**Background**

A small workshop builds fighting robots for clubs and exhibition teams. Its customers need a radio-controlled two-legged battle robot for the 3 kg class. It walks, punches, grabs and throws on an indoor plywood ring. Each team loads its own motions, and repairs damage between bouts.

**Goals**

- Stand in a fighting crouch on a board tilted 10° in any direction.
- Lower the hips by at least 100 mm with both soles flat.
- Step sideways, and turn the head and the upper body.
- Reach at least 240 mm from shoulder to claw tip.
- Hold 0.2 kg in a claw at arm's length, for as long as the bout needs.
- Grip with 5 N at the claw tips, and open them at least 150 mm.
- With the feet apart, lift 20 N at a claw held straight out to the side, for a moment.
- Swing an unloaded arm through 90° in 0.3 s.
- Walk for 10 minutes on one charge.

**Constraints**

- Mass ready to fight: 3 kg at most, the class limit.
- Upright height: 600 mm at most.
- Supply: the 11.1 V three-cell lithium packs that the teams already charge.
- One switch on the robot must stop every drive.
- It must survive repeated falls from standing.
- An arm or leg must come off with its wiring, using hand tools and no soldering.
- Use is indoors and dry.
- Volume is 40 a year. This is a premium product: performance comes before cost, but so few robots can't carry expensive tooling. Processes and suppliers are open.

# The design

**What the weight allows**

Three kilograms is 29 N, and nearly half of it will be motors. I want one servo type for every joint but the head, so that a team carries one main spare. The KRS-4034HV bus servo gives 4.1 N m at stall on 11.1 V, turns at 350°/s and weighs 61 g. I count on a third of stall, 1.37 N m, for anything held. Twenty-one of these and a 48 g head servo weigh 1.33 kg. That leaves about 1.7 kg for structure, battery and wiring.

**Legs that keep the sole flat**

A serial leg needs pitch servos at hip, knee and ankle, plus two for roll: five a side. If I make thigh and shank parallelograms, the sole keeps the pelvis's pitch by geometry and four are enough. That saves 122 g of servos over both legs. The price is that the trunk can't bow.

Link length follows from the crouch. Two links of length L leaning 60° lower the hips by L, so L must pass 100 mm; I take 108. The height limit would allow about 152, but knee torque grows with L. With both feet down at 60°, each leg lifts about 13 N, so 13 × 0.108 × sin 60° = 1.2 N m, which can be held. On one leg at 39° it is 28 × 0.108 × sin 39° = 1.9 N m, which can't be held for long. Standing on one leg has to be brief or straighter, under about 27°.

The second link's pivot must not line up with the first anywhere in the travel of -10 to 80°. Placed straight behind at 36.8 mm, its lever would shrink to 36.8 × cos 80° = 6.4 mm, and stall would put 640 N in the links. I place it diagonally, 25.5 back and 26.5 along the leg. The lever then never falls below 20.5 mm, and stall puts at most 200 N in the links, shared by two flanges.

The front links carry servos at the knee. The rear links carry hollow nylon cases of the same outline, so all eight links have one shape. A screw clamped on nylon would loosen as the nylon creeps, so a brass axle is pressed through each case and the screws clamp on its ends.

The hips are 72 mm apart. On one leg, with the pelvis level, the hip roll servo holds about 29.4 × 0.036 = 1.06 N m. The soles are 153 × 91.5 mm, set outward so that they clear each other. They are 3 mm phenolic laminate, about half the density of aluminium.

**Arms and the sideways lift**

From the roll axis to the claw tip is 267 mm. An arm weighs about 0.52 kg with its centre some 0.11 m out, so it needs 0.56 N m for itself. Holding 0.2 kg adds 0.52, in all 1.1 of the 1.37 N m available. The 20 N side lift needs 5.3 + 0.56 = 5.9 N m, and one servo stalls at 4.1. So each shoulder roll has two servos back to back in one fork, driven in mirror, for 8.2 N m.

That moment lands on the shoulder pitch horn, which has no bearing opposite. Levering on the 8 mm output journal, 8.2 N m would pull on the centre screw with 8.2 / 0.004 = 2.1 kN. A 1.9 mm acetal thrust plate round the horn moves the bearing point out to 11.5 mm, and the pull drops to 0.7 kN. The waist gets the same plate. The gap left for shims is 0.35 mm nominal and varies with the sheet and servo, so it is measured at each joint and filled with DIN 988 rings.

The shoulder fork's floor is twisted by 4.1 N m from each side. In 2 mm sheet, 23 wide, that is 3 × 4100 / (23 × 4) = 134 MPa of shear, and 5052 yields near 111. A 3 mm 6061 plate screwed on takes over half of it. Outside its screws some 5 mm of floor remains on its own. There, in 2 mm, the side lift would give 96 MPa, but a full stall would be over yield. A fall on an outstretched arm reaches that stall at 8.2 / 0.267 = 31 N, about the robot's own weight. So this fork is bent from 2.5 mm sheet, which gives 3 × 4100 / (23 × 6.25) = 86 MPa and adds about 4 g a fork.

**A claw from one servo**

Two servos a claw would add 122 g at the ends of the arms. I gear the two jaws together: module 1, 21 teeth, one pair on each side of the wrist. Two tips at 5 N, 119 mm from their pivots, take 1.19 N m of the 1.37. If one jaw jams and one mesh carries the stall, the teeth see 4.1 / 0.0105 = 390 N on a 2 mm face, roughly 590 MPa at the root. That calls for case-hardened 16MnCr5. The 0.2 mm of backlash becomes 2.3 mm at a tip, which I accept.

**Making forty a year**

Nearly all the frame is 5052 sheet, laser-cut and bent: 1.5 mm in general, 2 mm for the other forks, foot brackets and elbow, 2.5 mm for the shoulder forks and at the upper arm. It needs no dedicated tools, and every gauge is bent at a radius of its own thickness. Horns and hubs are turned 6061, bushes and axles brass. Soles, jaws and claw covers are routed from laminate. Backpack, nylon cases and lead clamps are sintered PA12, because moulds would never pay at this number. The chest shell is polycarbonate drawn over a simple male tool.

Most joints are held on both sides: the servo's horn on one cheek, a free hub on a brass journal on the other. Head and arm yaw hang on the servo's own bearings.

**Current and wiring**

All servos stalled would take 21 × 3 + 1.2 = 64 A; the 1,100 mAh pack is rated for 71 A. Its XT60 connectors are rated for 60, so there I count on the pack's voltage sagging under that load. Sag won't keep a connector from burning, so a 40 A blade fuse stands on the control board, right behind the feed's socket. It opens at a lasting 1.35 × 40 = 54 A, and is changed with the lid open. A short in the feed itself is left to the pack's own cut-off at 80 A. A small slide switch can't carry such a current, so it works two transistors on the control board that feed every drive. Each limb has one sleeved trunk, 5 mm across, with its own fuse and keyed plug. An arm's five servos can draw 15 A, exactly the plug's rating, so a 15 A fuse would leave no margin in a long stall. An arm's fuse is therefore 10 A, which opens at a lasting 1.35 × 10 = 13.5 A; an arm that stays stalled goes dead.

The backpack lid grips the trunks below their plugs, and clips or clamps hold them on each side of every flexing stretch. Looms are laid in from the side, so none is threaded through a closed opening.

**Assembly and service**

The pelvis comes first, round its waist and hip servos. Each leg is built upward from the sole with its loom laid in as it grows, then hung on the hip. The torso, built round the shoulder servos, is set on the waist; the arms slide into their forks; then come backpack, battery and shell. To change a limb, open the lid, unplug its trunk and undo its fork. For a leg, the pelvis cover comes off too, and the hip lead is unplugged.

**Check against the brief**

- Mass, 3 kg: the budget is 2.7 kg. An estimate with every screw and lead is nearer 2.9, so it is to be weighed; past 3, the frame must be lightened.
- Height, 600 mm: met, 512.
- Reach, 240 mm: met, 267.
- Holding 0.2 kg: met on torque, 1.1 of 1.37 N m, with the arm's mass estimated. Two tips at 5 N need a friction coefficient of 0.2 to hold 2 N, which is to be tested.
- Grip, 5 N: met, 1.19 of 1.37 N m. Opening, 150 mm: met, about 260 at 90°.
- Side lift, 20 N: to be tested. The shoulder has the torque, 5.9 of 8.2 N m. The hips see 20 × 0.347 = 6.9 N m about the robot's middle, and one roll servo stalls at 4.1, so both legs must share it; how they do is to be worked out. The arm yaw bearing sees 20 × 0.194 = 3.9 N m with nothing to support it. That pulls on its centre screw with 3.9 / 0.004 = 1.0 kN, so it needs a thrust plate like the shoulder's, which isn't in the model yet.
- 90° in 0.3 s: to be tested. At its no-load speed the servo takes 90 / 350 = 0.26 s, which leaves little for the arm's own weight and for starting and stopping it. These are to be added up before release; past 0.3 s, the arm needs a faster servo.
- Crouch, 100 mm: met, 108 at 60° of lean.
- Side steps, head and waist turning: provided by the roll joints and ±90° of yaw; the gait is to be tested.
- 10° tilt: to be tested; I estimate 16°.
- Ten minutes' walking: 1.1 Ah at an estimated 4 A is 16 minutes; to be tested.
- Falls: to be tested. When a fall stalls the arm, the shoulder fork sees 86 MPa and yields near 111. Across its two screw holes, which are countersunk to 4.4 mm, that could rise to 3 × 4100 / (14.2 × 6.25) = 139, so this section and shocks above stall must be calculated, and the fork made thicker if it yields.
- 11.1 V supply: not shown at full charge, when three cells give 12.6 V and the servos are listed for 9 to 12. Their maker must allow it, or the board must limit the rail. The teams are to be asked if their packs have the 80 A cut-off; without it, the feed needs a fuse at the pack.
- Single stop switch: met, by the two transistors that feed every drive. Limb removal: met, by plugs and screws.
- Loading motions: provided by the board's computer port.
- Cost: not costed. Apart from the chest shell's forming tool, nothing needs a mould.

The weak spots are my choices, and stay open until the buyer has answered on them. There is no leg yaw, so the robot turns by sliding its soles. The servos have no brakes, so it sinks when the power is cut. In a deep squat the shank meets the foot bracket before the ankle has rolled fully, so the two need a joint limit in common, which is still missing. With no pitch at the trunk, getting up after a fall depends on the arms.

design.py (build123d, millimetres) builds the pieces and their assembly, and ends with product, the parts list, where each made piece names the folder of its shop programs. Its other words: bodies: what moves as one, the first standing still; joins: how the copies of a body hold; joints: a tree, each at 0 in the pose drawn; flexible: thin and springy; loops: pins that close a linkage; couples: gears, screws, belts and cables; cables: drawn only; order: each copy with the way it comes from, and how far; show: about six seconds of the product at work; yearly: how many are made in a year; spec: the ratings, loads, sizes and flows of such a product; drives: what moves each axis; tools: tool points with their payload; balances: it walks, flies, swims or balances. Part 1 of 3:

FILE: design.py
"""Bipedal battle robot: 22 bus servos on 20 axes, parallel-link legs and two geared claws. It faces -y; +x is its left."""
import functools
from collections import defaultdict
from math import acos, asin, atan2, cos, degrees, hypot, pi, radians, sin, sqrt, tan

from build123d import *


# Sheet and holes
SHEET, STOUT, HEAVY = 1.5, 2, 2.5  # every gauge is bent at a radius of its thickness
BEND_R = SHEET
M2, M2_FREE, M3, M3_FREE = 2.0, 2.2, 3.0, 3.2
SUNK_FREE, SUNK_D, SUNK_HEAD = 2.4, 4.4, (3.8, 1.2)  # ISO 15065 countersink for the ISO 7046 M2 head; it centres and clocks the part
PILOT_2, PILOT_3 = 1.6, 2.4
LEAD_IN, EDGE = 0.3, 0.2
CLINCH_D = 4.2  # shank of the M2 self-clinching nuts and standoffs
CHANNEL_PLAY = 0.1  # a side, where a bent channel or fork takes a servo; the rounded edges of case and horn lead it in, and the screws close it

# Keyed connectors: shroud, nose (width, thickness, length) and the length of the grip behind the nose
XT60 = (15.6, 8.2, 16), (13.4, 6, 8), 8
MR30 = (11.5, 5.3, 12), (10.3, 4.1, 6), 8
XH = (9.9, 5.8, 7), (8.2, 4, 5), 2.5
ZH3 = (6, 3.5, 4.5), (4.8, 2.3, 3), 1.5
ZH2 = (4.5, 3.5, 4.5), (3.3, 2.3, 3), 1.5
PLUG_GRIP = 0.01  # a side
LEAD, LEAD_W, WIRE, THIN = 1.5, 4.5, 3.5, 1  # thickness and width of a flat servo lead, a battery wire, the thickness of a flat signal lead
CORE, SLEEVE_WALL = 2.1, 0.4  # 1.5 mm2 of fine strands, 1.6 bare, in 0.25 of ETFE; braided sleeve
SLEEVE = 2 * (CORE + SLEEVE_WALL)  # a trunk: two such cores side by side, with the thin data core in the groove between them
TRUNK_BEND, SOLDER_JOINT = 3 * SLEEVE, 4  # a trunk's least radius, and the length of a heat-shrunk joint behind its plug
CLIP_W, CLIP_T, CLIP_REACH = 5, 0.5, 5.5  # P-clip: width, strip, and from its screw to the lead
CLIP_RISE = SLEEVE / 2 - 0.1 + CLIP_T  # it is 0.2 tight on the sleeve

# Servo, in its own frame: output along +z, tail along +x, sockets on +y
NOSE, TAIL, SERVO_W, SERVO_H = 11, 32, 32, 32.5
FACE, SIDE = SERVO_H / 2, SERVO_W / 2
CHANNEL = FACE + CHANNEL_PLAY
TAIL_HOLE, NOSE_HOLE, HOLE_Y, HOLE_DEPTH = 28.5, 2, 13, 6.5
CASE_HOLES = [(x, y) for x in (TAIL_HOLE, NOSE_HOLE) for y in (HOLE_Y, -HOLE_Y)]
SOCKET_X, SOCKET_Z, SOCKET_PITCH = 16.5, -9, 10
LEAD_BEND = 3 * LEAD
SOCKET_DEPTH = XH[2] + LEAD_BEND - LEAD / 2  # a lead turns within the recess and lies flat on the case
CASE_SCREWS, BACK_GROOVE = [(-5.5, 10.5), (-5.5, -10.5), (23, 12.5), (8, -12.5)], 11.5
JOURNAL_D, JOURNAL_L, CENTRE_DEPTH = 8, 7, 9.5
SPLINE_D, SPLINE_ROOT, SPLINE_TEETH = 6, 5.3, 24

# Horn, free hub and pivots
HORN_D, HORN_T, HORN_PCD, HORN_FACE = 20, 3, 14.8, 20
HORN_EYE, HORN_WAY = 8.5, 21
FAN, CROSS, SALTIRE = (-90, -45, 0, 45, 90), (0, 90, 180, 270), (45, 135, 225, 315)
PIVOT_D, RUNNING_PLAY, END_FLOAT = 5, 0.05, 0.3
BUSH_L = HORN_FACE - FACE + END_FLOAT
PIVOT_HEAD_D, PIVOT_HEAD_H, PIVOT_FLATS, PIVOT_RIM = 8, 4, 6, 0.8
AXLE_L, AXLE_PRESS, AXLE_LAND, AXLE_THREAD = 2 * (HORN_FACE + END_FLOAT), 0.03, 5, 11
SHIM_D, SHIM_T, SHIM_PLAY = 28, 0.3, 0.1  # DIN 988 shim ring 20 x 28, at its mean thickness
SUPPORT_T, SUPPORT_TAIL, SUPPORT_PLAY = HORN_FACE - FACE - SHEET - SHIM_T - RUNNING_PLAY, 24, 0.4
FORK_DEPTH, FORK_R = 19.5, 10.5
FORK_HOLES = [(x, y) for x in (15, -15) for y in (7, -7)]
FORK_DROP = FORK_DEPTH + STOUT + SHEET  # to the far face of the sheet that a short fork is screwed to
HEAD_ROOM = 2

# Legs
LINK, LINK_FLANGE, LINK_INSET, LINK_EYE_R = 108, 12, 5.5, 4.25
LINK_OFFSET = SIDE - LINK_INSET
LINK_RUN = sqrt(LINK**2 - LINK_OFFSET**2)
LINK_SKEW = degrees(asin(LINK_OFFSET / LINK))
LADDER_START, LADDER_PITCH, LADDER_SLOT, WEB_NOTCH = 38, 10, (4.5, 15), (11, 1.2)
FLANGE_HOLES, FLANGE_ROW, SPARE_D = (35.5, 40, 44.5, 63, 79), 6, 1.6
SHORT_Y, SHORT_Z, PIVOT_RISE, EAR_R = 25.5, 26.5, 4.75, 9.5
HORN_RISE = PIVOT_RISE + SHORT_Z
KNEE = 2 * (HORN_RISE + SHEET)
KNEE_BOLT_X, KNEE_BOLT_Y = 12, (2, 17)
CLAMP, CLAMP_Y, CLAMP_X, CLAMP_GRIP = (20, 6, 6.5), 4, 5.5, 0.4  # knee clamp: its bar, its bolt, its two grooves, and how far these squeeze
CLAMP_RISE = (SLEEVE - CLAMP_GRIP) / 2
LIP_T, LIP_BACK, LIP_PLAY = 1.2, -5, 0.2  # its lip round the edge of the floor
SLEEVE_END, CORE_TURN, CORE_BEND = -1, -8, hypot(CLAMP_X, SHEET + CLAMP_RISE)  # the cores turn round that lip, from one clamp to the other
GUARD_FRONT, GUARD_HALF, GUARD_FLAP, GUARD_ANGLE, GUARD_SCREW = 17, 10.5, 11, 20, (-5.5, 7)
BLOCK_TAB, BLOCK_REAR, ROLL_RISE = -7.25, 44.5, 3.5
BLOCK_SPARES, BLOCK_CLIP = [(32, 20), (32, 4)], (13, 24)
HIP_X, HIP_AHEAD = 36, 19
ANKLE_SERVO_Y = BLOCK_REAR + SHEET + FACE
FOOT_REAR = ANKLE_SERVO_Y - HORN_FACE
FOOT_FRONT = BLOCK_TAB - SHEET - (HORN_FACE - FACE)
FOOT_HALF = (FOOT_REAR - STOUT - FOOT_FRONT) / 2
FOOT_RISE, FOOT_IN, FOOT_OUT = 25.5, 12, 15
SOLE_L, SOLE_IN, SOLE_OUT, SOLE_WAIST, SOLE_STEP, SOLE_T = 153, 28.5, 63, 43, 28, 3
SOLE_HOLES = [(x, y) for x in (-7, 9) for y in (17, -17)]
TAPE_T, TAPE_W, TAPE_L = 0.5, 15, 28

# Pelvis and torso, from the middle of the hip axes
WAIST_Y = 7
WAIST_Z = TAIL - FACE
TIE_Z, COVER_Y, SPACER_D = -4.5, 30.5, 3.8
HIP_SOCKET = (HIP_X + 7, FACE + XH[0][1] / 2, 17.5)  # mouth of the left hip's in-line socket
COVER_HOLES = [(s * x, z) for s in (1, -1) for x, z in ((HIP_X + HOLE_Y, TAIL_HOLE), (HIP_X - HOLE_Y, TAIL_HOLE), (HIP_X - HOLE_Y, NOSE_HOLE))]
WAIST_FLOOR = WAIST_Z + HORN_FACE + SHEET
SHOULDER_X, SHOULDER_Z, PITCH_HORN_X = 80, 106.5, 55
PITCH_X = PITCH_HORN_X - HORN_FACE
WEB_X, WEB_SCREW = PITCH_X - FACE - SHEET, (15, 56.5)
TORSO_HALF, TORSO_TOP, TORSO_LOW, TORSO_W = 21.5, 122, 74, 104
TORSO_SKIN = TORSO_HALF + 2 * SHEET
SIDE_SCREW_X, SIDE_SCREW_Z = 46.25, (80, 108)
TOP_SCREW, STEM_SCREW = (22, 115.5), (12, 51)
PLATE_HOLES = [(s * x, z) for s in (1, -1) for x, z in (TOP_SCREW, STEM_SCREW, *((SIDE_SCREW_X, z) for z in SIDE_SCREW_Z))]
TORSO_FLANGE = 10
STIFFENER, STIFFENER_SCREWS = (67, 22, 3), [(x, y) for x in (29, -29) for y in (7.5, -7.5)]
NECK_D, NECK_H, NECK_BORE = 22, 12, 7.5  # the head of the horn's centre screw pilots its bore
HEAD_Z = TORSO_TOP + NECK_H + HORN_FACE

# Chest shell and battery
CHEST_Z, CHEST_WALL, CHEST_GAP, PLINTH_H, BREAST_H, TAB_H = 97, 0.8, 0.5, 9.5, 28, 6.5
CROWN_H, CROWN_R, CROWN_HALF, CROWN_BEVEL = 42, 90, 28.5, 6.5
DIMPLES, DIMPLE_R, DIMPLE_DEPTH = [(x, y) for x in (13, -13) for y in (16, -16)], 7, 1
STUDS, STUD_R, STUD_H = [(0, 0), (10, 0), (-10, 0), (0, 10), (0, -10)], 2.5, 0.7
POSTS = [(39, 117), (-39, 117), (0, 56)]
POST_D, POST_PIN_D, POST_PIN_L, CLIP_WIRE = 7, 4.5, 5, 1
POST_HOLE, CLIP_HOLE = POST_PIN_D + 0.5, CLIP_WIRE + 0.2
POST_L = CHEST_GAP + PLINTH_H - CHEST_WALL
CLIP_H = POST_L + CHEST_WALL + CLIP_WIRE / 2 + 0.3
BATTERY, BATTERY_Z, PAD_T = (72, 19, 32), 94.5, 2
STRAP_W, STRAP_T, STRAP_SLOT, STRAP_PITCH = 12, 1.5, (13, 2.5), 24
PAD, PAD_X = (26, 27), 21
LEAD_WAY, LEAD_WAY_Z, LINER = (19, 13), 72, 1.1  # an XT60 passes it
XT60_Z, XT60_FLANGE, XT60_PITCH, XT60_PROUD = 71, (30, 12, 2), 25, 6

# Backpack and electronics
PACK_WALL, PACK_SPLIT, PACK_LOW, PACK_TOP, PACK_BROW = 2, 42, 64, 136.5, 33
PACK_FLOOR = TORSO_SKIN + PACK_WALL
PACK_SCREWS = [(x, z) for x in (36, -36) for z in (77, 106)]
RAIL_IN, RAIL_BACK, LID_BACK, RAIL_HOLE, RAIL_EDGE = 36, 73.5, 68.5, (53, 128), 1
HINGE, LUG_X, HINGE_SEAT = (50, 139.5), (39, 47), 49.4
LID_SCREW, LID_TAB_Y, LID_LOW = (43, 60.5), 47, PACK_LOW + 0.6  # the lid's lower edge swings clear of the tabs
PANEL_SCREWS = [(x, z) for x in (32, -32) for z in (78, 118)]
BOARD, BOARD_Z, BOARD_BOSS, BOARD_CORNER = (86, 43, 1.6), 112.5, 4.5, 2
BOARD_HOLES = [(x, y) for x in (39.5, -39.5) for y in (0.5, 15)]
BOARD_TOP = PACK_FLOOR + BOARD_BOSS + BOARD[2]
# Sockets on the board, seen from behind; the trunks and the feed plug into its lower edge
TRUNK_SOCKETS = {"left arm": -34, "left leg": -17, "right leg": 17, "right arm": 34}
FEED_PINS, TRUNK_PINS = (2.7, 7.2, 16.4 - BOARD[1] / 2), (1.9, 3.5, 8.05 - BOARD[1] / 2)  # hole, pitch, row
TRUNK_SERVOS = {"arm": 5, "leg": 4}
BUS_SOCKETS = {"left pitch": (-30.5, 0), "right pitch": (-19, 0), "waist": (-30.5, 11.5), "head": (-19, 11.5)}
SIGNAL_SOCKETS = {name: (12.5 + 7.2 * (k % 3), 18 - 4.8 * (k // 3)) for k, name in enumerate(("COM", "RADIO", "TILTY", "GYRO2", "GYRO1", "TILTX"))}
SWITCH_SOCKET = (-39.5, 7.75)
FUSE, FUSE_AT = (20, 6, 18), (0, 1.5)  # the feed's blade fuse in its clips, behind the feed socket
# The lid grips the trunks and the waist lead with a rubber strip. Between plug and grip lie the solder joints, and 8 in which the cores gather at R7;
# the leg trunks lean toward the middle there
TRUNK_Y, PLUG_LOW = BOARD_TOP + MR30[0][1] / 2, BOARD_Z - BOARD[1] / 2 - MR30[0][2]
GRIP_PAD, GRIP_TOP, GRIP_SQUEEZE, GRIP_GAP, GRIP_LEAN = (75, 4, 3), PLUG_LOW - SOLDER_JOINT - 8, 0.7, LEAD - 0.4, {"arm": 0, "leg": 30}
GRIP_LOW, GRIP_FACE = GRIP_TOP - GRIP_PAD[1], TRUNK_Y + SLEEVE / 2 - GRIP_SQUEEZE
SWITCH_AT, SWITCH_BODY, SWITCH_PITCH = (25, 38), (16, 7, 5), 22
RECEIVER, RECEIVER_AT = (12, 11, 10), (-24.5, 36.5)
SENSOR, SENSOR_Y, SENSOR_Z, ROLL_GYRO = (15, 18, 4.5), 34.3, (82, 104), (22, 80.2)

# Arms and claws
ARM_FLOOR = TAIL + HEAVY
YAW_Y = -12
YAW_Z = -(ARM_FLOOR + HEAVY + FACE)
ELBOW_Z = YAW_Z - HORN_FACE - STOUT - HEAD_ROOM - TAIL
JAW_Z = -(FORK_DROP + SIDE)
MODULE, TEETH, BACKLASH = 1, 21, 0.2
JAW_X = MODULE * TEETH / 2
GEAR_D, GEAR_T, GEAR_HUB_D = MODULE * (TEETH + 2), HORN_FACE - CHANNEL - SHEET - 0.15, 12
WAFER_L = 3.5  # its tip stays 0.5 inside the gear, and 0.16 with the longest screw on the thinnest plate
IDLER_BORE, STANDOFF_L = CLINCH_D + RUNNING_PLAY, 6.5
JAW_T, JAW_TIP, JAW_FLOAT = 2, -158, 0.3
JAW_BLOCK, JAW_BLOCK_PITCH, JAW_BLOCK_DIP = (6, 2 * HORN_FACE, 22), 7.7, 3
JAW_BLOCKS = [(20.5, -80, 8), (9.5, -141, 19.5)]
CLAW_COVER_Y = CHANNEL + STANDOFF_L
CLAW_COVER_SCREWS = (-48, -56)

# Stance, in degrees from upright
SPREAD, THIGH, SHANK, ARM_BACK, ARM_OUT, ELBOW = 17.5, 39, 35, 2, 14, 28

X, Y, Z = Vector(1, 0, 0), Vector(0, 1, 0), Vector(0, 0, 1)
UP, DOWN = (Align.CENTER, Align.CENTER, Align.MIN), (Align.CENTER, Align.CENTER, Align.MAX)


def polar(r, angle, centre=(0, 0)):
    return centre[0] + r * cos(radians(angle)), centre[1] + r * sin(radians(angle))


def tangent(point, centre, r, way):
    """Where a line from the point touches the circle."""
    dx, dy = point[0] - centre[0], point[1] - centre[1]
    return polar(r, degrees(atan2(dy, dx) + way * acos(r / hypot(dx, dy))), centre)


def both_sides(*half):
    """The corners of an outline that is symmetric about its upright axis."""
    return [*half, *((-p[0], *p[1:]) for p in half[::-1] if p[0])]


def outline(*corners):
    """A face through corners (u, v) or (u, v, radius)."""
    if sum(a[0] * b[1] - b[0] * a[1] for a, b in zip(corners, corners[1:] + corners[:1])) < 0:
        corners = corners[::-1]
    face = Face(Wire.make_polygon([c[:2] for c in corners]))
    for c in corners:
        if len(c) > 2:
            face = face.fillet_2d(c[2], [face.vertices().sort_by_distance((*c[:2], 0))[0]])
    return face


def bores(d, *points):
    with Locations(*points):
        Circle(d / 2, mode=Mode.SUBTRACT)


def slots(size, radius, *points):
    with Locations(*points):
        RectangleRounded(*size, radius, mode=Mode.SUBTRACT)


def horn_holes(centre, angles=range(0, 360, 45), d=M2_FREE):
    bores(HORN_EYE, centre)
    bores(d, *(polar(HORN_PCD / 2, a, centre) for a in angles))


def countersinks(depth, *faces):
    with Locations(*faces):
        CounterSinkHole(SUNK_FREE / 2, SUNK_D / 2, depth, 90)


def bend(at, out, up, length, angle=90, t=SHEET):
    """A bend that leaves the inner face of the sheet at `at`, heading `out` and turning toward `up`."""
    with BuildSketch(Plane(at, x_dir=up, z_dir=out)) as section:
        with Locations((-t / 2, 0)):
            Rectangle(t, length)
    revolve(section.sketch, Axis(Vector(at) + up * t, out.cross(up)), angle)


def cheeks(sketch, half, *runs, t=SHEET):
    """Two walls of one outline (y, z), bent up from a floor on z = 0 along each run (y0, y1), `half` from the middle inside."""
    for s in (1, -1):
        extrude(Plane.YZ.offset(s * half) * sketch, t, dir=X * s)
        for y0, y1 in runs:
            bend((s * (half - t), (y0 + y1) / 2, 0), X * s, Z, y1 - y0, t=t)


def turned(*profile):
    """A round piece from its half section (r, z)."""
    with BuildPart() as piece:
        with BuildSketch(Plane.XZ):
            add(outline(*profile))
        revolve(axis=Axis.Z)
    return piece.part


def spline(play=0.0):
    return [polar((SPLINE_ROOT if k % 2 else SPLINE_D) / 2 - play, k * 180 / SPLINE_TEETH) for k in range(2 * SPLINE_TEETH)]


# ---- Connectors and clips: the mating face is z = 0

def keyed(width, thickness, less=0.0):
    """An outline with two cut corners, which fits one way round."""
    x, y, cut = width / 2 - less, thickness / 2 - less, thickness / 5
    return outline(*both_sides((x, -y), (x, y - cut), (x - cut, y)))


def make_nose(connector):
    shroud, nose, grip = connector
    with BuildPart() as piece:
        extrude(keyed(*shroud[:2]), grip)
        extrude(keyed(*nose[:2]), -nose[2])
    return piece.part


def make_shroud(connector):
    shroud, nose, _ = connector
    with BuildPart() as piece:
        extrude(keyed(*shroud[:2]), -shroud[2])
        extrude(keyed(*nose[:2], PLUG_GRIP), -nose[2], mode=Mode.SUBTRACT)
    return piece.part


def make_battery_socket():
    """XT60 for a panel, with its flange."""
    with BuildPart() as socket:
        add(make_shroud(XT60))
        with BuildSketch(Plane.XY.offset(-XT60_PROUD)):
            RectangleRounded(*XT60_FLANGE[:2], 2)
            Rectangle(XT60[0][0] - 1, XT60[0][1] - 1.6, mode=Mode.SUBTRACT)
            bores(M2_FREE, (XT60_PITCH / 2, 0), (-XT60_PITCH / 2, 0))
        extrude(amount=XT60_FLANGE[2])
    return socket.part


def make_lead_clip():
    """It lies on z = 0 with its screw at the origin; the lead runs along y."""
    with BuildPart() as clip:
        with BuildSketch(Plane.XZ):
            add(outline((-CLIP_W / 2, 0), (CLIP_REACH, 0), (CLIP_REACH, 2 * CLIP_T), (-CLIP_W / 2, 2 * CLIP_T)))
            with Locations((CLIP_REACH, CLIP_RISE)):
                Circle(CLIP_RISE)
            bores(2 * (CLIP_RISE - CLIP_T), (CLIP_REACH, CLIP_RISE))
        extrude(amount=CLIP_W / 2, both=True)
        Hole(M2_FREE / 2)
    return clip.part


# ---- Servos, horns and pivots

def case_outline(wall=0):
    return outline(*((x, s * (SIDE - wall), max(r - wall, 1)) for x, s, r in ((TAIL - wall, 1, 2), (wall - NOSE, 1, 8), (wall - NOSE, -1, 8), (TAIL - wall, -1, 2))))


def socket_floor(k):
    return Plane((SOCKET_X + k * SOCKET_PITCH / 2, SIDE - SOCKET_DEPTH, SOCKET_Z), x_dir=X, z_dir=Y)


@functools.cache
def case_shape():
    with BuildPart() as case:
        extrude(case_outline(), FACE, both=True)
        fillet(case.edges().filter_by(Plane.XY), BEND_R)
        with BuildSketch(Plane.XY.offset(-12.5), Plane.XY.offset(7)):  # seams of the three case sections
            Rectangle(80, 60)
            add(case_outline(0.3), mode=Mode.SUBTRACT)
        extrude(amount=0.5, mode=Mode.SUBTRACT)
        with Locations((SOCKET_X, SIDE, SOCKET_Z - 0.8)):  # recess of the two bus sockets
            Box(2 * SOCKET_PITCH + 0.4, 2 * SOCKET_DEPTH, 8, mode=Mode.SUBTRACT)
        with Locations((BACK_GROOVE, 0, -FACE)):
            Box(2.4, 2 * SERVO_W, 2, mode=Mode.SUBTRACT)
        with Locations(*((18 + 2.2 * k, -SIDE, -7) for k in range(5))):  # side vents
            Box(1.2, 2, 8, mode=Mode.SUBTRACT)
        with Locations(*((x, y, FACE) for x, y in CASE_SCREWS[:2])):
            Cylinder(1.6, 1.6, mode=Mode.SUBTRACT)
        with Locations(*((x, y, -FACE) for x, y in CASE_SCREWS)):  # sunk heads of the case screws
            Cylinder(1.8, 1.2, align=UP, mode=Mode.SUBTRACT)
            with Locations((0, 0, 0.2)):
                Cylinder(1.4, 1, align=UP)
            for turn in (0, 90):
                Box(1.8, 0.45, 1.6, rotation=(0, 0, turn), mode=Mode.SUBTRACT)
    return case.part


def case_holes(d):
    with Locations(*(Plane((x, y, s * FACE), x_dir=X, z_dir=Z * s) for x, y in CASE_HOLES for s in (1, -1))):
        Cylinder(d / 2, HOLE_DEPTH, align=DOWN, mode=Mode.SUBTRACT)


@functools.cache
def make_servo_case():
    with BuildPart() as case:
        add(case_shape())
        case_holes(M2)
        with Locations((0, 0, -FACE)):
            Cylinder(M3 / 2, HOLE_DEPTH, align=UP, mode=Mode.SUBTRACT)
        with Locations((0, 0, FACE)):
            Cylinder(JOURNAL_D / 2, JOURNAL_L, align=DOWN, mode=Mode.SUBTRACT)
        with BuildSketch(socket_floor(1), socket_floor(-1)):
            add(keyed(*XH[1][:2], PLUG_GRIP))
        extrude(amount=-XH[1][2], mode=Mode.SUBTRACT)
        with Locations(*((TAIL, -9.5 + 2.4 * k, -7) for k in range(6))):  # motor vents
            Box(3, 1.3, 9, mode=Mode.SUBTRACT)
        with Locations((SOCKET_X, SIDE, 0.5)):  # label recess
            Box(18, 0.6, 10, mode=Mode.SUBTRACT)
    return case.part


def make_servo_output():
    with BuildPart() as shaft:
        with Locations((0, 0, FACE - JOURNAL_L + END_FLOAT)):
            Cylinder((JOURNAL_D - RUNNING_PLAY) / 2, HORN_FACE - HORN_T - FACE + JOURNAL_L - END_FLOAT, align=UP)
        with BuildSketch(Plane.XY.offset(HORN_FACE - HORN_T)):
            add(outline(*spline(0.015)))
        extrude(amount=HORN_T - 0.2)
        with Locations((0, 0, HORN_FACE)):
            Cylinder(M3 / 2, CENTRE_DEPTH, align=DOWN, mode=Mode.SUBTRACT)
    return shaft.part


def make_dummy_case():
    with BuildPart() as case:
        add(case_shape())
        with BuildSketch() as room:  # hollow, open at the tail
            add(outline((TAIL + 1, -9.5), (TAIL + 1, 8), (5.5, 8, 2), (5.5, -13, 2), (25, -13, 1), (25, -9.5)))
        extrude(room.sketch, FACE - 2.5, both=True, mode=Mode.SUBTRACT)
        with BuildSketch() as nose:  # leaves a land for the axle in each side
            add(outline((8, -9.5), (8, 8), (2.5 - NOSE, 8, 5), (2.5 - NOSE, -9.5, 5)))
        extrude(nose.sketch, FACE - AXLE_LAND, both=True, mode=Mode.SUBTRACT)
        case_holes(PILOT_2)
        Hole((PIVOT_D - RUNNING_PLAY - AXLE_PRESS) / 2)
    return case.part


def horn_disc(bore):
    with BuildPart() as disc:
        Cylinder(HORN_D / 2, HORN_T, align=DOWN)
        chamfer(disc.edges().filter_by(GeomType.CIRCLE), LEAD_IN)
        with BuildSketch() as holes:
            add(bore)
            with PolarLocations(HORN_PCD / 2, 8):
                Circle(M2 / 2)
        extrude(holes.sketch, -HORN_T, mode=Mode.SUBTRACT)
    return disc.part


def make_horn():
    return horn_disc(outline(*spline()))


def make_free_hub():
    return horn_disc(Face(Wire.make_circle(PIVOT_D / 2)))


def tube(d, bore, length, edge=EDGE):
    return turned((bore / 2, 0), (d / 2 - edge, 0), (d / 2, edge), (d / 2, length - edge), (d / 2 - edge, length), (bore / 2, length))


def make_hub_bush():
    return tube(PIVOT_D - RUNNING_PLAY, M3_FREE, BUSH_L)


def make_hub_axle():
    """Pressed through a dummy case; both hubs run on it, and their screws clamp on its ends"""
    r, end = (PIVOT_D - RUNNING_PLAY) / 2, AXLE_L / 2
    half = [(0, end - AXLE_THREAD), (M3 / 2, end - AXLE_THREAD), (M3 / 2, end), (r - LEAD_IN, end), (r, end - LEAD_IN)]
    return turned(*half, *((x, -z) for x, z in half[::-1]))


def make_horn_support():
    """Thrust plate round a horn that has no hub opposite; the heads of the two nose screws hold it in place.
    The 8.2 N m of a shoulder roll bear on it 11.5 from the axis, and pull on the pitch servo's centre screw with 0.7 kN."""
    with BuildPart() as plate:
        with BuildSketch():
            add(outline((0, SIDE), (SUPPORT_TAIL, SIDE, 2), (SUPPORT_TAIL, -SIDE, 2), (0, -SIDE)))
            Circle(SIDE)
            bores(HORN_D + SUPPORT_PLAY, (0, 0))
            with Locations(*((NOSE_HOLE, s * (HOLE_Y + 3)) for s in (1, -1))):
                SlotCenterToCenter(6, 2 * M2 + 0.1, rotation=90, mode=Mode.SUBTRACT)
        extrude(amount=SUPPORT_T)
    return plate.part


def make_support_shim():
    """It lies round the horn, between the support and the bracket. Sheet, support, horn and servo leave it 0.35 +-0.28 of room, so that is measured at each joint,
    and rings of 0.1, 0.15, 0.2, 0.25 and 0.3 are picked, one, two or none, to leave 0.03 to 0.08 of play"""
    with BuildPart() as shim:
        Cylinder(SHIM_D / 2, SHIM_T, align=UP)
        Hole((HORN_D + SHIM_PLAY) / 2)
    return shim.part


def make_pivot_bush():
    r, head = (PIVOT_D - RUNNING_PLAY) / 2, PIVOT_HEAD_D / 2
    with BuildPart() as bush:
        add(turned((M3 / 2, -PIVOT_HEAD_H), (head - LEAD_IN, -PIVOT_HEAD_H), (head, LEAD_IN - PIVOT_HEAD_H), (head, 0), (r, 0), (r, BUSH_L - EDGE), (r - EDGE, BUSH_L), (M3 / 2, BUSH_L)))
        with Locations(*((s * (PIVOT_FLATS / 2 + 1), 0, -PIVOT_RIM) for s in (1, -1))):  # it is gripped by two flats while its screw is tightened
            Box(2, PIVOT_HEAD_D, PIVOT_HEAD_H, align=DOWN, mode=Mode.SUBTRACT)
    return bush.part


def fork(half, depth, r, t, floor_holes, sunk=()):
    with BuildPart() as piece:
        with BuildSketch() as floor:
            Rectangle(2 * (half - t), 2 * r)
            floor_holes()
        extrude(floor.sketch, -t)
        for x, y in sunk:
            countersinks(2 * t, Plane((x, y, -t), z_dir=-Z))
        with BuildSketch(mode=Mode.PRIVATE) as cheek:
            add(outline((-r, t), (r, t), (r, depth), (-r, depth)))
            with Locations((0, depth)):
                Circle(r)
            horn_holes((0, depth))
        cheeks(cheek.sketch, half, (-r, r), t=t)
    return piece.part


def make_short_fork():
    return fork(HORN_FACE, FORK_DEPTH, FORK_R, STOUT, lambda: bores(M2, *FORK_HOLES))


def make_shoulder_fork():
    return fork(CHANNEL + HORN_FACE, SHOULDER_X - PITCH_HORN_X - HEAVY, 11.5, HEAVY, lambda: horn_holes((0, 0), SALTIRE), STIFFENER_SCREWS)


def make_fork_stiffener():
    """Takes the twist of both roll servos off the floor of the shoulder fork"""
    with BuildPart() as plate:
        with BuildSketch():
            RectangleRounded(*STIFFENER[:2], 2)
            horn_holes((0, 0), SALTIRE)
            bores(M2, *STIFFENER_SCREWS)
        extrude(amount=STIFFENER[2])
    return plate.part


# ---- Legs

def make_leg_link():
    """Web on z = 0, case axis at y = 0, plain pivot at y = LINK_RUN."""
    start, end, edge, axis = TAIL + 1, LINK_RUN - 8, LINK_FLANGE - SHEET, SIDE - SHEET
    eye = (LINK_RUN, LINK_INSET - SHEET)
    with BuildPart() as link:
        with BuildSketch() as web:
            add(outline(*both_sides((WEB_NOTCH[0], start + WEB_NOTCH[1], 0.5), (WEB_NOTCH[0], start), (CHANNEL - BEND_R, start), (CHANNEL - BEND_R, end), (11.5, end), (11.5, 85.5, 4))))
            slots(LADDER_SLOT[::-1], 0.6, *((0, LADDER_START + k * LADDER_PITCH) for k in range(5)))
        extrude(web.sketch, -SHEET)
        with BuildSketch(mode=Mode.PRIVATE) as cheek:
            arm, top = TAIL_HOLE - 3, axis + SIDE
            add(outline((arm, -SHEET, 1), (start - 1.5, -SHEET), (start - 1.5, BEND_R + 0.8, 0.7), (start, BEND_R + 0.8, 0.7), (start, BEND_R), (eye[0], BEND_R), tangent((end - 4, edge), eye, LINK_EYE_R, -1), (end - 4, edge),
                        (37, edge, 2), (37, top, 2), (arm, top, 1), (arm, top - 6), (arm + 2, top - 8), (arm + 2, 6.5), (arm, 4.5)))
            with Locations(eye):
                Circle(LINK_EYE_R)
            bores(PIVOT_D, eye)
            bores(M2_FREE, (TAIL_HOLE, axis + HOLE_Y), (TAIL_HOLE, axis - HOLE_Y))
            slots((1.6, 17), 0.7, (TAIL - 0.5, axis + 1))
            slots((11, 2), 0.9, (53, FLANGE_ROW))
            bores(SPARE_D, *((y, FLANGE_ROW) for y in FLANGE_HOLES))
        cheeks(cheek.sketch, CHANNEL, (start, end))
    return link.part


def make_leg_block():
    """Hip and ankle block: plain pivot at y = 0, hub axis behind it and further from the floor."""
    front, back, top = BLOCK_TAB + BEND_R, FOOT_REAR - 4.5, ROLL_RISE + TAIL_HOLE + 3
    ear, rear = (SHORT_Y, HORN_RISE), BLOCK_REAR - BEND_R
    with BuildPart() as block:
        with BuildSketch() as floor:
            add(outline(*both_sides((HORN_FACE - BEND_R, front), (HORN_FACE - BEND_R, back))))
            bores(M2, *((s * BLOCK_CLIP[0], BLOCK_CLIP[1]) for s in (1, -1)))  # for a lead clip
        extrude(floor.sketch, -SHEET)
        countersinks(2 * SHEET, *((y, HIP_AHEAD + x) for x, y in FORK_HOLES))
        with BuildSketch(mode=Mode.PRIVATE) as cheek:
            knee = (front + 0.75, 14)
            add(outline((knee[0], BEND_R), (rear, BEND_R), (rear, top - 1.5), (ear[0], top - 1.5), tangent(knee, ear, EAR_R + 1, -1), (*knee, 2)))
            with Locations(ear):
                Circle(EAR_R + 1)
            add(outline((ear[0], top - 1.5), (rear, top - 1.5), (rear, top), (ear[0], top)))
            horn_holes(ear)
            bores(M3_FREE, (0, PIVOT_RISE))
            bores(SPARE_D, *BLOCK_SPARES)
        cheeks(cheek.sketch, HORN_FACE, (knee[0], back))
        for s in (1, -1):
            bend((s * HORN_FACE, rear, (top + BEND_R + 1) / 2), Y, X * -s, top - BEND_R - 1)
            with BuildSketch(Plane.XZ.offset(-BLOCK_REAR)) as flange:
                add(outline((s * (HORN_FACE - BEND_R), BEND_R + 1), (s * HORN_WAY / 2, BEND_R + 1, 1), (s * HORN_WAY / 2, top, 1), (s * (HORN_FACE - BEND_R), top)))
                bores(M2_FREE, (s * HOLE_Y, ROLL_RISE + TAIL_HOLE), (s * HOLE_Y, ROLL_RISE + NOSE_HOLE))
            extrude(flange.sketch, SHEET, dir=Y)
        bend((0, front, 0), -Y, Z, 18)
        with BuildSketch(Plane.XZ.offset(-BLOCK_TAB)) as tab:
            add(outline(*both_sides((9, BEND_R), (9, 8, 3))))
            bores(M3, (0, ROLL_RISE))
        extrude(tab.sketch, SHEET, dir=-Y)
    return block.part


def make_knee_half():
    """Horn axis at y = 0, plain pivot behind it; two halves are screwed floor to floor, each into the threads of the other."""
    r, back, ear = EAR_R + 1, SHORT_Y + 4.5, (0, HORN_RISE)
    with BuildPart() as half:
        with BuildSketch() as floor:
            add(outline(*both_sides((HORN_FACE - BEND_R, -EAR_R), (HORN_FACE - BEND_R, back))))
            bores(M2, *((-KNEE_BOLT_X, y) for y in KNEE_BOLT_Y))
            bores(M2_FREE, (0, CLAMP_Y))  # for the knee clamps
        extrude(floor.sketch, -SHEET)
        countersinks(2 * SHEET, *((KNEE_BOLT_X, y) for y in KNEE_BOLT_Y))
        with BuildSketch(mode=Mode.PRIVATE) as cheek:
            heel = (back, 11)
            add(outline((-EAR_R, BEND_R), (back, BEND_R), (*heel, 2), tangent(heel, ear, r, 1), (-EAR_R, HORN_RISE)))
            with Locations(ear):
                Circle(r)
            horn_holes(ear)
            bores(M3_FREE, (SHORT_Y, PIVOT_RISE))
            bores(M2_FREE, (GUARD_SCREW[0], GUARD_SCREW[1] - SHEET))
        cheeks(cheek.sketch, HORN_FACE, (-EAR_R, back))
    return half.part


def make_knee_clamp():
    """It lies on the floor of a knee half and presses the trunk and one servo lead on it. Its lip lines the front edge of the floor and clocks it.
    Two are bolted through the knee; the splices lie between them, in the open gap behind the guard, where nothing bends"""
    wide, long, high = CLAMP
    edge, low = -EAR_R - LIP_PLAY, LIP_PLAY / 2 - SHEET
    with BuildPart() as clamp:
        with BuildSketch(Plane.XZ.offset(-CLAMP_Y)):
            add(outline((-wide / 2, 0), (wide / 2, 0), (wide / 2, high, 3), (-wide / 2, high, 3)))
            slots((SLEEVE, 2 * (SLEEVE - CLAMP_GRIP)), SLEEVE / 2 - 0.1, (-CLAMP_X, 0))
            slots((LEAD_W + LIP_PLAY, 2 * (LEAD - CLAMP_GRIP)), 0.5, (CLAMP_X, 0))
        extrude(amount=long / 2, both=True)
        chamfer([e for e in clamp.edges().group_by(Axis.Y)[-1] if abs(abs(e.center().X) - CLAMP_X) < SLEEVE / 2 + 0.1 and 0 < e.center().Z < SLEEVE], LEAD_IN)  # where the leads flex
        with Locations((0, (LIP_BACK + CLAMP_Y) / 2, 0)):
            Box(2 * CLAMP_X - SLEEVE - 1, CLAMP_Y - LIP_BACK, 2 * LIP_T, align=UP)
        with BuildSketch(Plane.YZ):
            add(outline((LIP_BACK, 0), (LIP_BACK, LIP_T, 0.8), (edge - LIP_T, LIP_T, 1.5), (edge - LIP_T, low), (edge, low), (edge, 0)))
        extrude(amount=wide / 2, both=True)
        with Locations((0, CLAMP_Y, high)):
            Hole((M2_FREE + 0.2) / 2)
    return clamp.part


def make_knee_guard():
    """Face on z = 0, y along the leg. Its flanges reach into the knee with a channel's play, slit for the two floors."""
    half, reach = HORN_FACE - CHANNEL_PLAY - SHEET, GUARD_FRONT - 1.5
    with BuildPart() as guard:
        with BuildSketch() as face:
            Rectangle(2 * (half - BEND_R), 2 * GUARD_HALF)
            slots((15, 5), 0.6, (0, 4), (0, -4))
        extrude(face.sketch, -SHEET)
        with BuildSketch(mode=Mode.PRIVATE) as cheek:
            slit = GUARD_FRONT - EAR_R - 0.3
            add(outline(*both_sides((GUARD_HALF - 0.5, BEND_R), (GUARD_HALF - 0.5, reach, 2), (3.5, reach, 1), (3.5, slit, 1))))
            bores(M2, *((s * GUARD_SCREW[1], GUARD_FRONT + GUARD_SCREW[0]) for s in (1, -1)))
        cheeks(cheek.sketch, half, (0.5 - GUARD_HALF, GUARD_HALF - 0.5))
        for s in (1, -1):
            wide, lean = half - BEND_R - 0.5, radians(GUARD_ANGLE)
            bend((0, s * GUARD_HALF, 0), Y * s, Z, 2 * wide, GUARD_ANGLE)
            root = Plane((0, s * (GUARD_HALF + BEND_R * sin(lean)), BEND_R * (1 - cos(lean))), x_dir=X * s, z_dir=(0, -s * sin(lean), cos(lean)))
            with BuildSketch(root) as flap:
                add(outline(*both_sides((wide, 0), (wide, GUARD_FLAP, 1.5), (8, GUARD_FLAP), (6.5, GUARD_FLAP - 1.5))))
            extrude(flap.sketch, -SHEET)
    return guard.part


def make_foot_bracket():
    """x along the foot, y outward. Each cheek has access holes for the horn screws of the other."""
    r, ear = HORN_D / 2, (0, FOOT_RISE)
    with BuildPart() as bracket:
        with BuildSketch() as floor:
            add(outline(*both_sides((FOOT_HALF - STOUT, -FOOT_IN), (FOOT_HALF - STOUT, FOOT_OUT))))
            bores(M2_FREE, *((y, x) for x, y in SOLE_HOLES))
            horn_holes((0, 1))
        extrude(floor.sketch, -STOUT)
        with BuildSketch(mode=Mode.PRIVATE) as cheek:
            add(outline((-FOOT_IN, STOUT), (FOOT_OUT, STOUT), (FOOT_OUT, 4.5, 4), (r, 14.5, 8), (r, FOOT_RISE), (-r, FOOT_RISE), (-r + 0.5, 19, 3), (-3, 15.5, 3), (-3, 9, 3), (-FOOT_IN, 6, 1.5)))
            with Locations(ear):
                Circle(r + 0.6)
        cheeks(cheek.sketch, FOOT_HALF, (-FOOT_IN, FOOT_OUT), t=STOUT)
        for s, screws, access in ((1, CROSS, SALTIRE), (-1, SALTIRE, CROSS)):
            with BuildSketch(Plane.YZ.offset(s * FOOT_HALF)) as holes:
                for d, points in ((HORN_EYE, [ear]), (M2_FREE, [polar(HORN_PCD / 2, a, ear) for a in screws]), (M3_FREE, [polar(HORN_PCD / 2, a, ear) for a in access])):
                    with Locations(*points):
                        Circle(d / 2)
            extrude(holes.sketch, STOUT, dir=X * s, mode=Mode.SUBTRACT)
    return bracket.part


def make_sole():
    """x outward, y along the foot."""
    end = SOLE_L / 2
    with BuildPart() as sole:
        with BuildSketch():
            half = [(-SOLE_IN, end, 8), (SOLE_OUT, end, 9), (SOLE_OUT, 57, 6), (SOLE_WAIST, SOLE_STEP + 1, 2)]
            add(outline(*half, *((x, -y, r) for x, y, r in half[::-1])))
            for s in (1, -1):
                add(outline((-10, s * 35, 1.5), (-2, s * 35, 1.5), (15, s * 61, 1.5), (-10, s * 61, 1.5)), mode=Mode.SUBTRACT)
                add(outline((13.5, s * 34, 1.5), (26, s * 34, 1.5), (44, s * 61, 1.5), (31, s * 61, 1.5)), mode=Mode.SUBTRACT)
            slots((11, 16), 1.5, (22, 0))
        extrude(amount=SOLE_T)
        countersinks(2 * SOLE_T, *(Plane((x, y, 0), z_dir=-Z) for x, y in SOLE_HOLES))
    return sole.part


def grip_tape(length):
    with BuildPart() as tape:
        with BuildSketch(Plane.XZ):
            add(outline((-TAPE_W, -TAPE_T), (TAPE_T, -TAPE_T, TAPE_T), (TAPE_T, SOLE_T + TAPE_T, TAPE_T), (-TAPE_W, SOLE_T + TAPE_T), (-TAPE_W, SOLE_T), (0, SOLE_T), (0, 0), (-TAPE_W, 0)))
        extrude(amount=length / 2, both=True)
    return tape.part


def make_edge_tape():
    return grip_tape(TAPE_L)


def make_waist_tape():
    return grip_tape(2 * SOLE_STEP - 1)


# ---- Pelvis and torso

def make_pelvis_top():
    """Upside down: x forward, y across. The flanges grip the hip servos, the tongue lies over the waist servo."""
    flat, inner, outer, tongue = CHANNEL - BEND_R, HIP_X - SIDE - 0.5, HIP_X + SIDE + 0.5, TAIL - WAIST_Y - BEND_R + 0.3
    with BuildPart() as plate:
        with BuildSketch() as floor:
            Rectangle(2 * flat, 2 * outer)
            add(outline((0, -SIDE - 0.5), (tongue, -SIDE - 0.5), (tongue, SIDE + 0.5), (0, SIDE + 0.5)))
            with Locations((-WAIST_Y, 0)):  # seat of the horn support
                Circle(SIDE)
            bores(HORN_WAY, (-WAIST_Y, 0))
            bores(M2_FREE, *((x - WAIST_Y, y) for x, y in CASE_HOLES))
        extrude(floor.sketch, -SHEET)
        with BuildSketch(mode=Mode.PRIVATE) as cheek:
            for s in (1, -1):
                add(outline((s * inner, BEND_R), (s * outer, BEND_R), (s * outer, 7, 1), (s * inner, 7, 1)))
                bores(M2_FREE, *((s * HIP_X + y, TAIL - TAIL_HOLE) for y in (HOLE_Y, -HOLE_Y)))
        cheeks(cheek.sketch, CHANNEL, (inner, outer), (-outer, -inner))
        bend((tongue, 0, 0), X, Z, SERVO_W + 1)
        with BuildSketch(Plane.YZ.offset(tongue + BEND_R)) as lip:
            add(outline(*both_sides((SIDE + 0.5, BEND_R), (SIDE + 0.5, 8, 1))))
        extrude(lip.sketch, SHEET)
    return plate.part


def make_pelvis_tie():
    """x along the robot, y across: joins the noses of the two hip servos under the waist servo."""
    run, hole, lip = HIP_X - SIDE - 0.5, (HIP_X - HOLE_Y, NOSE_HOLE - TIE_Z), WAIST_Z - FACE - TIE_Z - 0.2
    with BuildPart() as tie:
        with BuildSketch() as floor:
            Rectangle(2 * (CHANNEL - BEND_R), 2 * run)
            slots((14, 22), 4, (0, 0))
        extrude(floor.sketch, -SHEET)
        with BuildSketch(mode=Mode.PRIVATE) as cheek:
            add(outline(*both_sides((hole[0] + 2.6, BEND_R, 1), (hole[0] + 2.6, hole[1] + 3, 1), (SIDE + 0.5, hole[1] + 3, 1), (SIDE + 0.5, lip))))
            bores(M2_FREE, hole, (-hole[0], hole[1]))
        cheeks(cheek.sketch, CHANNEL, (-run, run))
    return tie.part


def make_pelvis_cover():
    """Face on z = 0, x across, y upward from the hip axes."""
    half, notch, top = HIP_X + SIDE, 17, TAIL - BEND_R
    with BuildPart() as cover:
        with BuildSketch() as face:
            add(outline(*both_sides((15, 4.5, 3), (19, -1, 2), (half, -1, 2), (half, top), (notch, top), (notch - 2, 26.5, 2))))
            slots((21, 1.8), 0.8, *((s * HIP_X, 8 + 3.4 * k) for s in (1, -1) for k in range(6)))
            bores(M2_FREE, *COVER_HOLES, *((s * (HIP_X + HOLE_Y), NOSE_HOLE) for s in (1, -1)))
        extrude(face.sketch, -SHEET)
        for s in (1, -1):
            bend((s * (half + notch) / 2, top, 0), Y, Z, half - notch)
            with BuildSketch(Plane.XZ.offset(-TAIL)) as flange:
                add(outline((s * notch, BEND_R), (s * half, BEND_R), (s * half, 12.5, 1), (s * notch, 12.5, 1)))
            extrude(flange.sketch, SHEET, dir=Y)
    return cover.part


def make_cover_spacer():
    return tube(SPACER_D, M2_FREE, COVER_Y - CHANNEL - SHEET)


def make_waist_bracket():
    half = WEB_X - CHANNEL_PLAY - SHEET
    side, end = half - BEND_R, TORSO_HALF - BEND_R
    with BuildPart() as box:
        with BuildSketch() as floor:
            Rectangle(2 * side, 2 * end)
            horn_holes((0, WAIST_Y))
        extrude(floor.sketch, -SHEET)
        with BuildSketch(mode=Mode.PRIVATE) as cheek:
            add(outline(*both_sides((end - 0.5, BEND_R), (end - 0.5, 3), (end + 1, 4.5), (end + 1, 24, 2))))
            bores(CLINCH_D, *((s * WEB_SCREW[0], WEB_SCREW[1] - WAIST_FLOOR) for s in (1, -1)))
        cheeks(cheek.sketch, half, (0.5 - end, end - 0.5))
        for s in (1, -1):
            bend((0, s * end, 0), Y * s, Z, 2 * side - 1)
            with BuildSketch(Plane.XZ.offset(-s * TORSO_HALF)) as flange:
                add(outline(*both_sides((side - 0.5, BEND_R), (side - 0.5, 3), (SIDE + 1, 6), (SIDE + 1, 19, 1), (8, 19, 1), (4, 14, 1))))
                bores(CLINCH_D, *((k * STEM_SCREW[0], STEM_SCREW[1] - WAIST_FLOOR) for k in (1, -1)))
            extrude(flange.sketch, SHEET, dir=Y * s)
    return box.part


def make_waist_web():
    """From a cheek of the waist bracket to the back of a shoulder pitch servo: it takes the fore-and-aft push of a fall off the torso plates. y upward from the hip axes."""
    (y, low), high = WEB_SCREW, SHOULDER_Z - TAIL_HOLE
    with BuildPart() as web:
        with BuildSketch():
            add(outline(*both_sides((y + 4, low - 4, 2), (y + 4, low + 5, 3), (SIDE, high - 6, 3), (SIDE, high + 3.5, 2))))
            bores(M2_FREE, *((s * u, v) for s in (1, -1) for u, v in (WEB_SCREW, (HOLE_Y, high))))
        extrude(amount=SHEET)
    return web.part

def make_torso_side():
    """Carries a shoulder pitch servo: x along the robot, y upward from the shoulder axis."""
    low, high = TORSO_LOW - SHOULDER_Z, TORSO_TOP - SHEET - SHOULDER_Z
    with BuildPart() as plate:
        with BuildSketch() as floor:
            add(outline(*both_sides((TORSO_HALF - BEND_R, low), (TORSO_HALF - BEND_R, high))))
            bores(HORN_WAY, (0, 0))
            bores(M2_FREE, *((y, -x) for x, y in CASE_HOLES))
        extrude(floor.sketch, -SHEET)
        with BuildSketch(mode=Mode.PRIVATE) as cheek:
            add(outline((low, BEND_R), (high, BEND_R), (high, TORSO_FLANGE, 2), (low, TORSO_FLANGE, 2)))
            bores(CLINCH_D, *((z - SHOULDER_Z, PITCH_X + FACE - SIDE_SCREW_X) for z in SIDE_SCREW_Z))
        cheeks(cheek.sketch, TORSO_HALF, (low, high))
    return plate.part


def make_torso_top():
    """Upside down: x along the robot, y across."""
    run = 30
    with BuildPart() as plate:
        with BuildSketch() as floor:
            half = [(TORSO_HALF - BEND_R, run), (TORSO_HALF - 4, run + 1), (TORSO_HALF - 4, TORSO_W / 2, 2)]
            add(outline(*both_sides(*((x, -y, *r) for x, y, *r in half[::-1]), *half)))
            horn_holes((0, 0), CROSS)
        extrude(floor.sketch, -SHEET)
        with BuildSketch(mode=Mode.PRIVATE) as cheek:
            add(outline(*both_sides((run, BEND_R), (run, TORSO_FLANGE, 2))))
            bores(CLINCH_D, *((s * TOP_SCREW[0], TORSO_TOP - SHEET - TOP_SCREW[1]) for s in (1, -1)))
        cheeks(cheek.sketch, TORSO_HALF, (-run, run))
    return plate.part


def make_torso_plate():
    """Front and back of the torso: x across, y upward from the hip axes."""
    with BuildPart() as plate:
        with BuildSketch():
            add(outline(*both_sides((17.5, 47, 2), (17.5, 64.5, 3), (TORSO_W / 2, TORSO_LOW + 1, 3), (TORSO_W / 2, TORSO_TOP, 2))))
            bores(M2_FREE, *PLATE_HOLES, *POSTS)
            bores(CLINCH_D, *PACK_SCREWS)
            slots((8, 1.8), 0.8, *((s * 8.5, 56 + 3.4 * k) for s in (1, -1) for k in range(3)))
            slots(STRAP_SLOT, 1, *((0, BATTERY_Z + s * STRAP_PITCH / 2) for s in (1, -1)))
            slots((20, 14), 4, (0, BATTERY_Z))  # a finger leads the strap from one slot to the other here
            slots(LEAD_WAY, 1.5, (0, LEAD_WAY_Z))
            bores(M2, *((s * XT60_PITCH / 2, XT60_Z) for s in (1, -1)))
        extrude(amount=SHEET)
    return plate.part


def make_neck():
    with BuildPart() as neck:
        add(tube(NECK_D, NECK_BORE, NECK_H, LEAD_IN))
        with PolarLocations(HORN_PCD / 2, 4):
            Cylinder(M2_FREE / 2, NECK_H, align=UP, mode=Mode.SUBTRACT)
    return neck.part


# ---- Chest shell and battery

def chest_loft(wall, r, *rows):
    """A ruled loft through rows (height, half outline), drawn in by the wall and rounded at its front."""
    with BuildPart() as solid:
        for h, half in rows:
            with BuildSketch(Plane.XY.offset(h)):
                add(outline(*both_sides(*half)))
                if wall:
                    offset(amount=-wall)
        loft(ruled=True)
        fillet(solid.faces().sort_by(Axis.Z)[-1].edges(), r - wall)
    return solid.part


def chest_crown(wall):
    """The arched middle of the chest, with its bevelled flanks."""
    with BuildPart() as crown:
        with BuildSketch(Plane.YZ) as arch:
            add(outline((-39.5, -10), (30.5, -10), (23, 45), (-28, 45)))
            with Locations((0, CROWN_H - CROWN_R)):
                Circle(CROWN_R, mode=Mode.INTERSECT)
            fillet(arch.vertices().sort_by(Axis.Y)[-2:], 12)
            if wall:
                offset(amount=-wall)
        extrude(amount=CROWN_HALF + 1, both=True)
        with BuildSketch(Plane.XZ):
            add(outline(*both_sides((CROWN_HALF + 0.5 - wall, -10), (CROWN_HALF - 3 - wall, 45))))
        extrude(amount=40, both=True, mode=Mode.INTERSECT)
        flanks = crown.faces().sort_by(Axis.X)
        chamfer([e for face in (flanks[0], flanks[-1]) for e in face.edges().sort_by(Axis.Z)[1:]], CROWN_BEVEL - 0.6 * wall)
        fillet([e for e in crown.edges() if e.center().Z > 0 and abs(e.tangent_at(0.5).X) < 0.2 and e.length > 8], 3 - wall)
        split(bisect_by=Plane.XY.offset(2))
    return crown.part


@functools.cache
def chest_body(wall, below=0):
    """The solid under the shell's outside, or under its inside if the wall is given: x across, y upward, z forward."""
    def plinth(h):
        d = 0.12 * h
        return h, [(16.5 - d, -53 + d, 10), (17.5 - d, -37.5 + d, 3), (41 - d / 2, -32 + d, 12), (52.5 - d, -20.5 + d, 6), (52.5 - d, 26 - d, 6), (31, 30 - d, 10)]

    def tab(h):
        d = 0.12 * h
        return h, [(8.5 - d, 20, 2), (8.5 - d, 26), (7 - d, 30.5 - d, 2.5)]

    def breast(h, wide, low, cut, side, high):
        return h, [(cut, low, 6), (wide, side, 4), (wide, high, 4)]

    def ball(x, y, z, r):
        """A ball whose centre lies z above the arch."""
        return Solid.make_sphere(r, Plane((x, *polar(CROWN_R + z, degrees(acos(y / CROWN_R)), (0, CROWN_H - CROWN_R))), x_dir=Z * z, z_dir=Y))

    with BuildPart() as body:
        add(chest_loft(wall, 2.5, plinth(-below), plinth(PLINTH_H - wall)))
        add(chest_loft(wall, 2.5, breast(4, 50.5, -31.5, 37, -19.5, 16.5), breast(22, 48.5, -25.5, 40, -18.5, 15), breast(BREAST_H - wall, 44.5, -19, 41, -16.5, 12.5)))
        with Locations(*((x, 0) for x, _ in POSTS[:2])):  # a tab on the upper edge, lower than the plinth, over each of the two upper posts
            add(chest_loft(wall, 1.5, tab(-below), tab(TAB_H - wall)))
        add(chest_crown(wall))
        add([ball(x, y, DIMPLE_R - DIMPLE_DEPTH, DIMPLE_R + wall) for x, y in DIMPLES], mode=Mode.SUBTRACT)
        add([ball(x, y, STUD_H - STUD_R - DIMPLE_DEPTH * ((x, y) in DIMPLES), STUD_R - wall) for x, y in STUDS + DIMPLES])
    return body.part


def make_chest_shell():
    with BuildPart() as shell:
        add(chest_body(0))
        add(chest_body(CHEST_WALL, 2), mode=Mode.SUBTRACT)
        with Locations(*((x, z - CHEST_Z, PLINTH_H) for x, z in POSTS)):
            Cylinder(POST_HOLE / 2, 3, mode=Mode.SUBTRACT)
    return shell.part


def make_shell_post():
    top, r = POST_L + POST_PIN_L, POST_PIN_D / 2
    with BuildPart() as post:
        add(turned((M2 / 2, 0), (POST_D / 2, 0), (POST_D / 2, POST_L), (r, POST_L), (r, top - 1), (r - 1, top), (0, top), (0, HOLE_DEPTH), (M2 / 2, HOLE_DEPTH)))
        with Locations((0, 0, CLIP_H)):
            Cylinder(CLIP_HOLE / 2, POST_D, rotation=(0, 90, 0), mode=Mode.SUBTRACT)
    return post.part


def make_body_clip():
    """The straight leg lies along x through the post; the wavy one snaps round it and is drawn 0.2 into it."""
    hug = (POST_PIN_D + CLIP_WIRE) / 2 - 0.2
    with BuildPart() as clip:
        with BuildLine() as wire:
            leg = Line((-8, 0), (6, 0))
            Spline((6, 0), (9.5, -1.6), (12, 0.8), (9.5, 3.2), (4.2, 1.3), (0, hug), (-4, 1.3), (-8, 3), tangents=(leg % 1, (-1, 0.5)))
        with BuildSketch(Plane((-8, 0, 0), z_dir=X)):
            Circle(CLIP_WIRE / 2)
        sweep(path=wire.wire())
    return clip.part


def rounded_box(size, r):
    with BuildPart() as box:
        Box(*size)
        fillet(box.edges(), r)
    return box.part


def make_battery():
    return rounded_box(BATTERY, 2.5)


def make_battery_pad():
    with BuildPart() as pad:
        with BuildSketch():
            RectangleRounded(*PAD, 3)
        extrude(amount=PAD_T)
    return pad.part


def make_battery_strap():
    """Round the battery, in between its pads and through the front plate; origin in the middle of the battery."""
    with BuildPart() as strap:
        with BuildSketch(Plane.YZ):
            for grow, mode in ((STRAP_T, Mode.ADD), (0, Mode.SUBTRACT)):
                deep, high, slot = BATTERY[1] / 2 + grow, BATTERY[2] / 2 + grow, (STRAP_PITCH - STRAP_T) / 2 + grow
                half = [(-deep, high, 2.5 + grow), (deep, high, 2.5 + grow), (deep, slot), (deep + PAD_T + SHEET, slot, 0.2 + grow)]
                add(outline(*half, *((y, -z, *r) for y, z, *r in half[::-1])), mode=mode)
        extrude(amount=STRAP_W / 2, both=True)
    return strap.part


# ---- Backpack and electronics: drawn from the middle of the hip axes

def across(x0, x1, *corners, mode=Mode.ADD, sides=(1,)):
    """Extrudes an outline (y, z) from x0 to x1."""
    for s in sides:
        extrude(Plane.YZ.offset(s * x0) * outline(*corners), x1 - x0, dir=X * s, mode=mode)


def pegs(d, y0, y1, points, mode=Mode.ADD):
    """Bosses or holes along y at points (x, z)."""
    with Locations(*(Plane((x, y0, z), z_dir=Y) for x, z in points)):
        Cylinder(d / 2, y1 - y0, align=UP, mode=mode)


def hinge_holes(d, x0, x1):
    with Locations(*(Plane((s * x0, *HINGE), z_dir=X * s) for s in (1, -1))):
        Cylinder(d / 2, x1 - x0, align=UP, mode=Mode.SUBTRACT)


def trunk_turn(limb, angle):
    """The frame on a trunk where it has turned by that angle below its solder joints; z runs along it, downward."""
    x = -TRUNK_SOCKETS[limb]
    s = 1 if x > 0 else -1
    return Pos(x - s * TRUNK_BEND, TRUNK_Y, PLUG_LOW - SOLDER_JOINT) * Rot(0, s * angle, 0) * Pos(s * TRUNK_BEND, 0, 0) * Rot(180, 0, 0)


def trunk_seat(limb, z):
    """The frame on a trunk where it passes the height z in the grip."""
    lean = GRIP_LEAN[limb.split()[1]]
    turned_in = trunk_turn(limb, lean)
    return turned_in * Pos(0, 0, (turned_in.position.Z - z) / cos(radians(lean)))
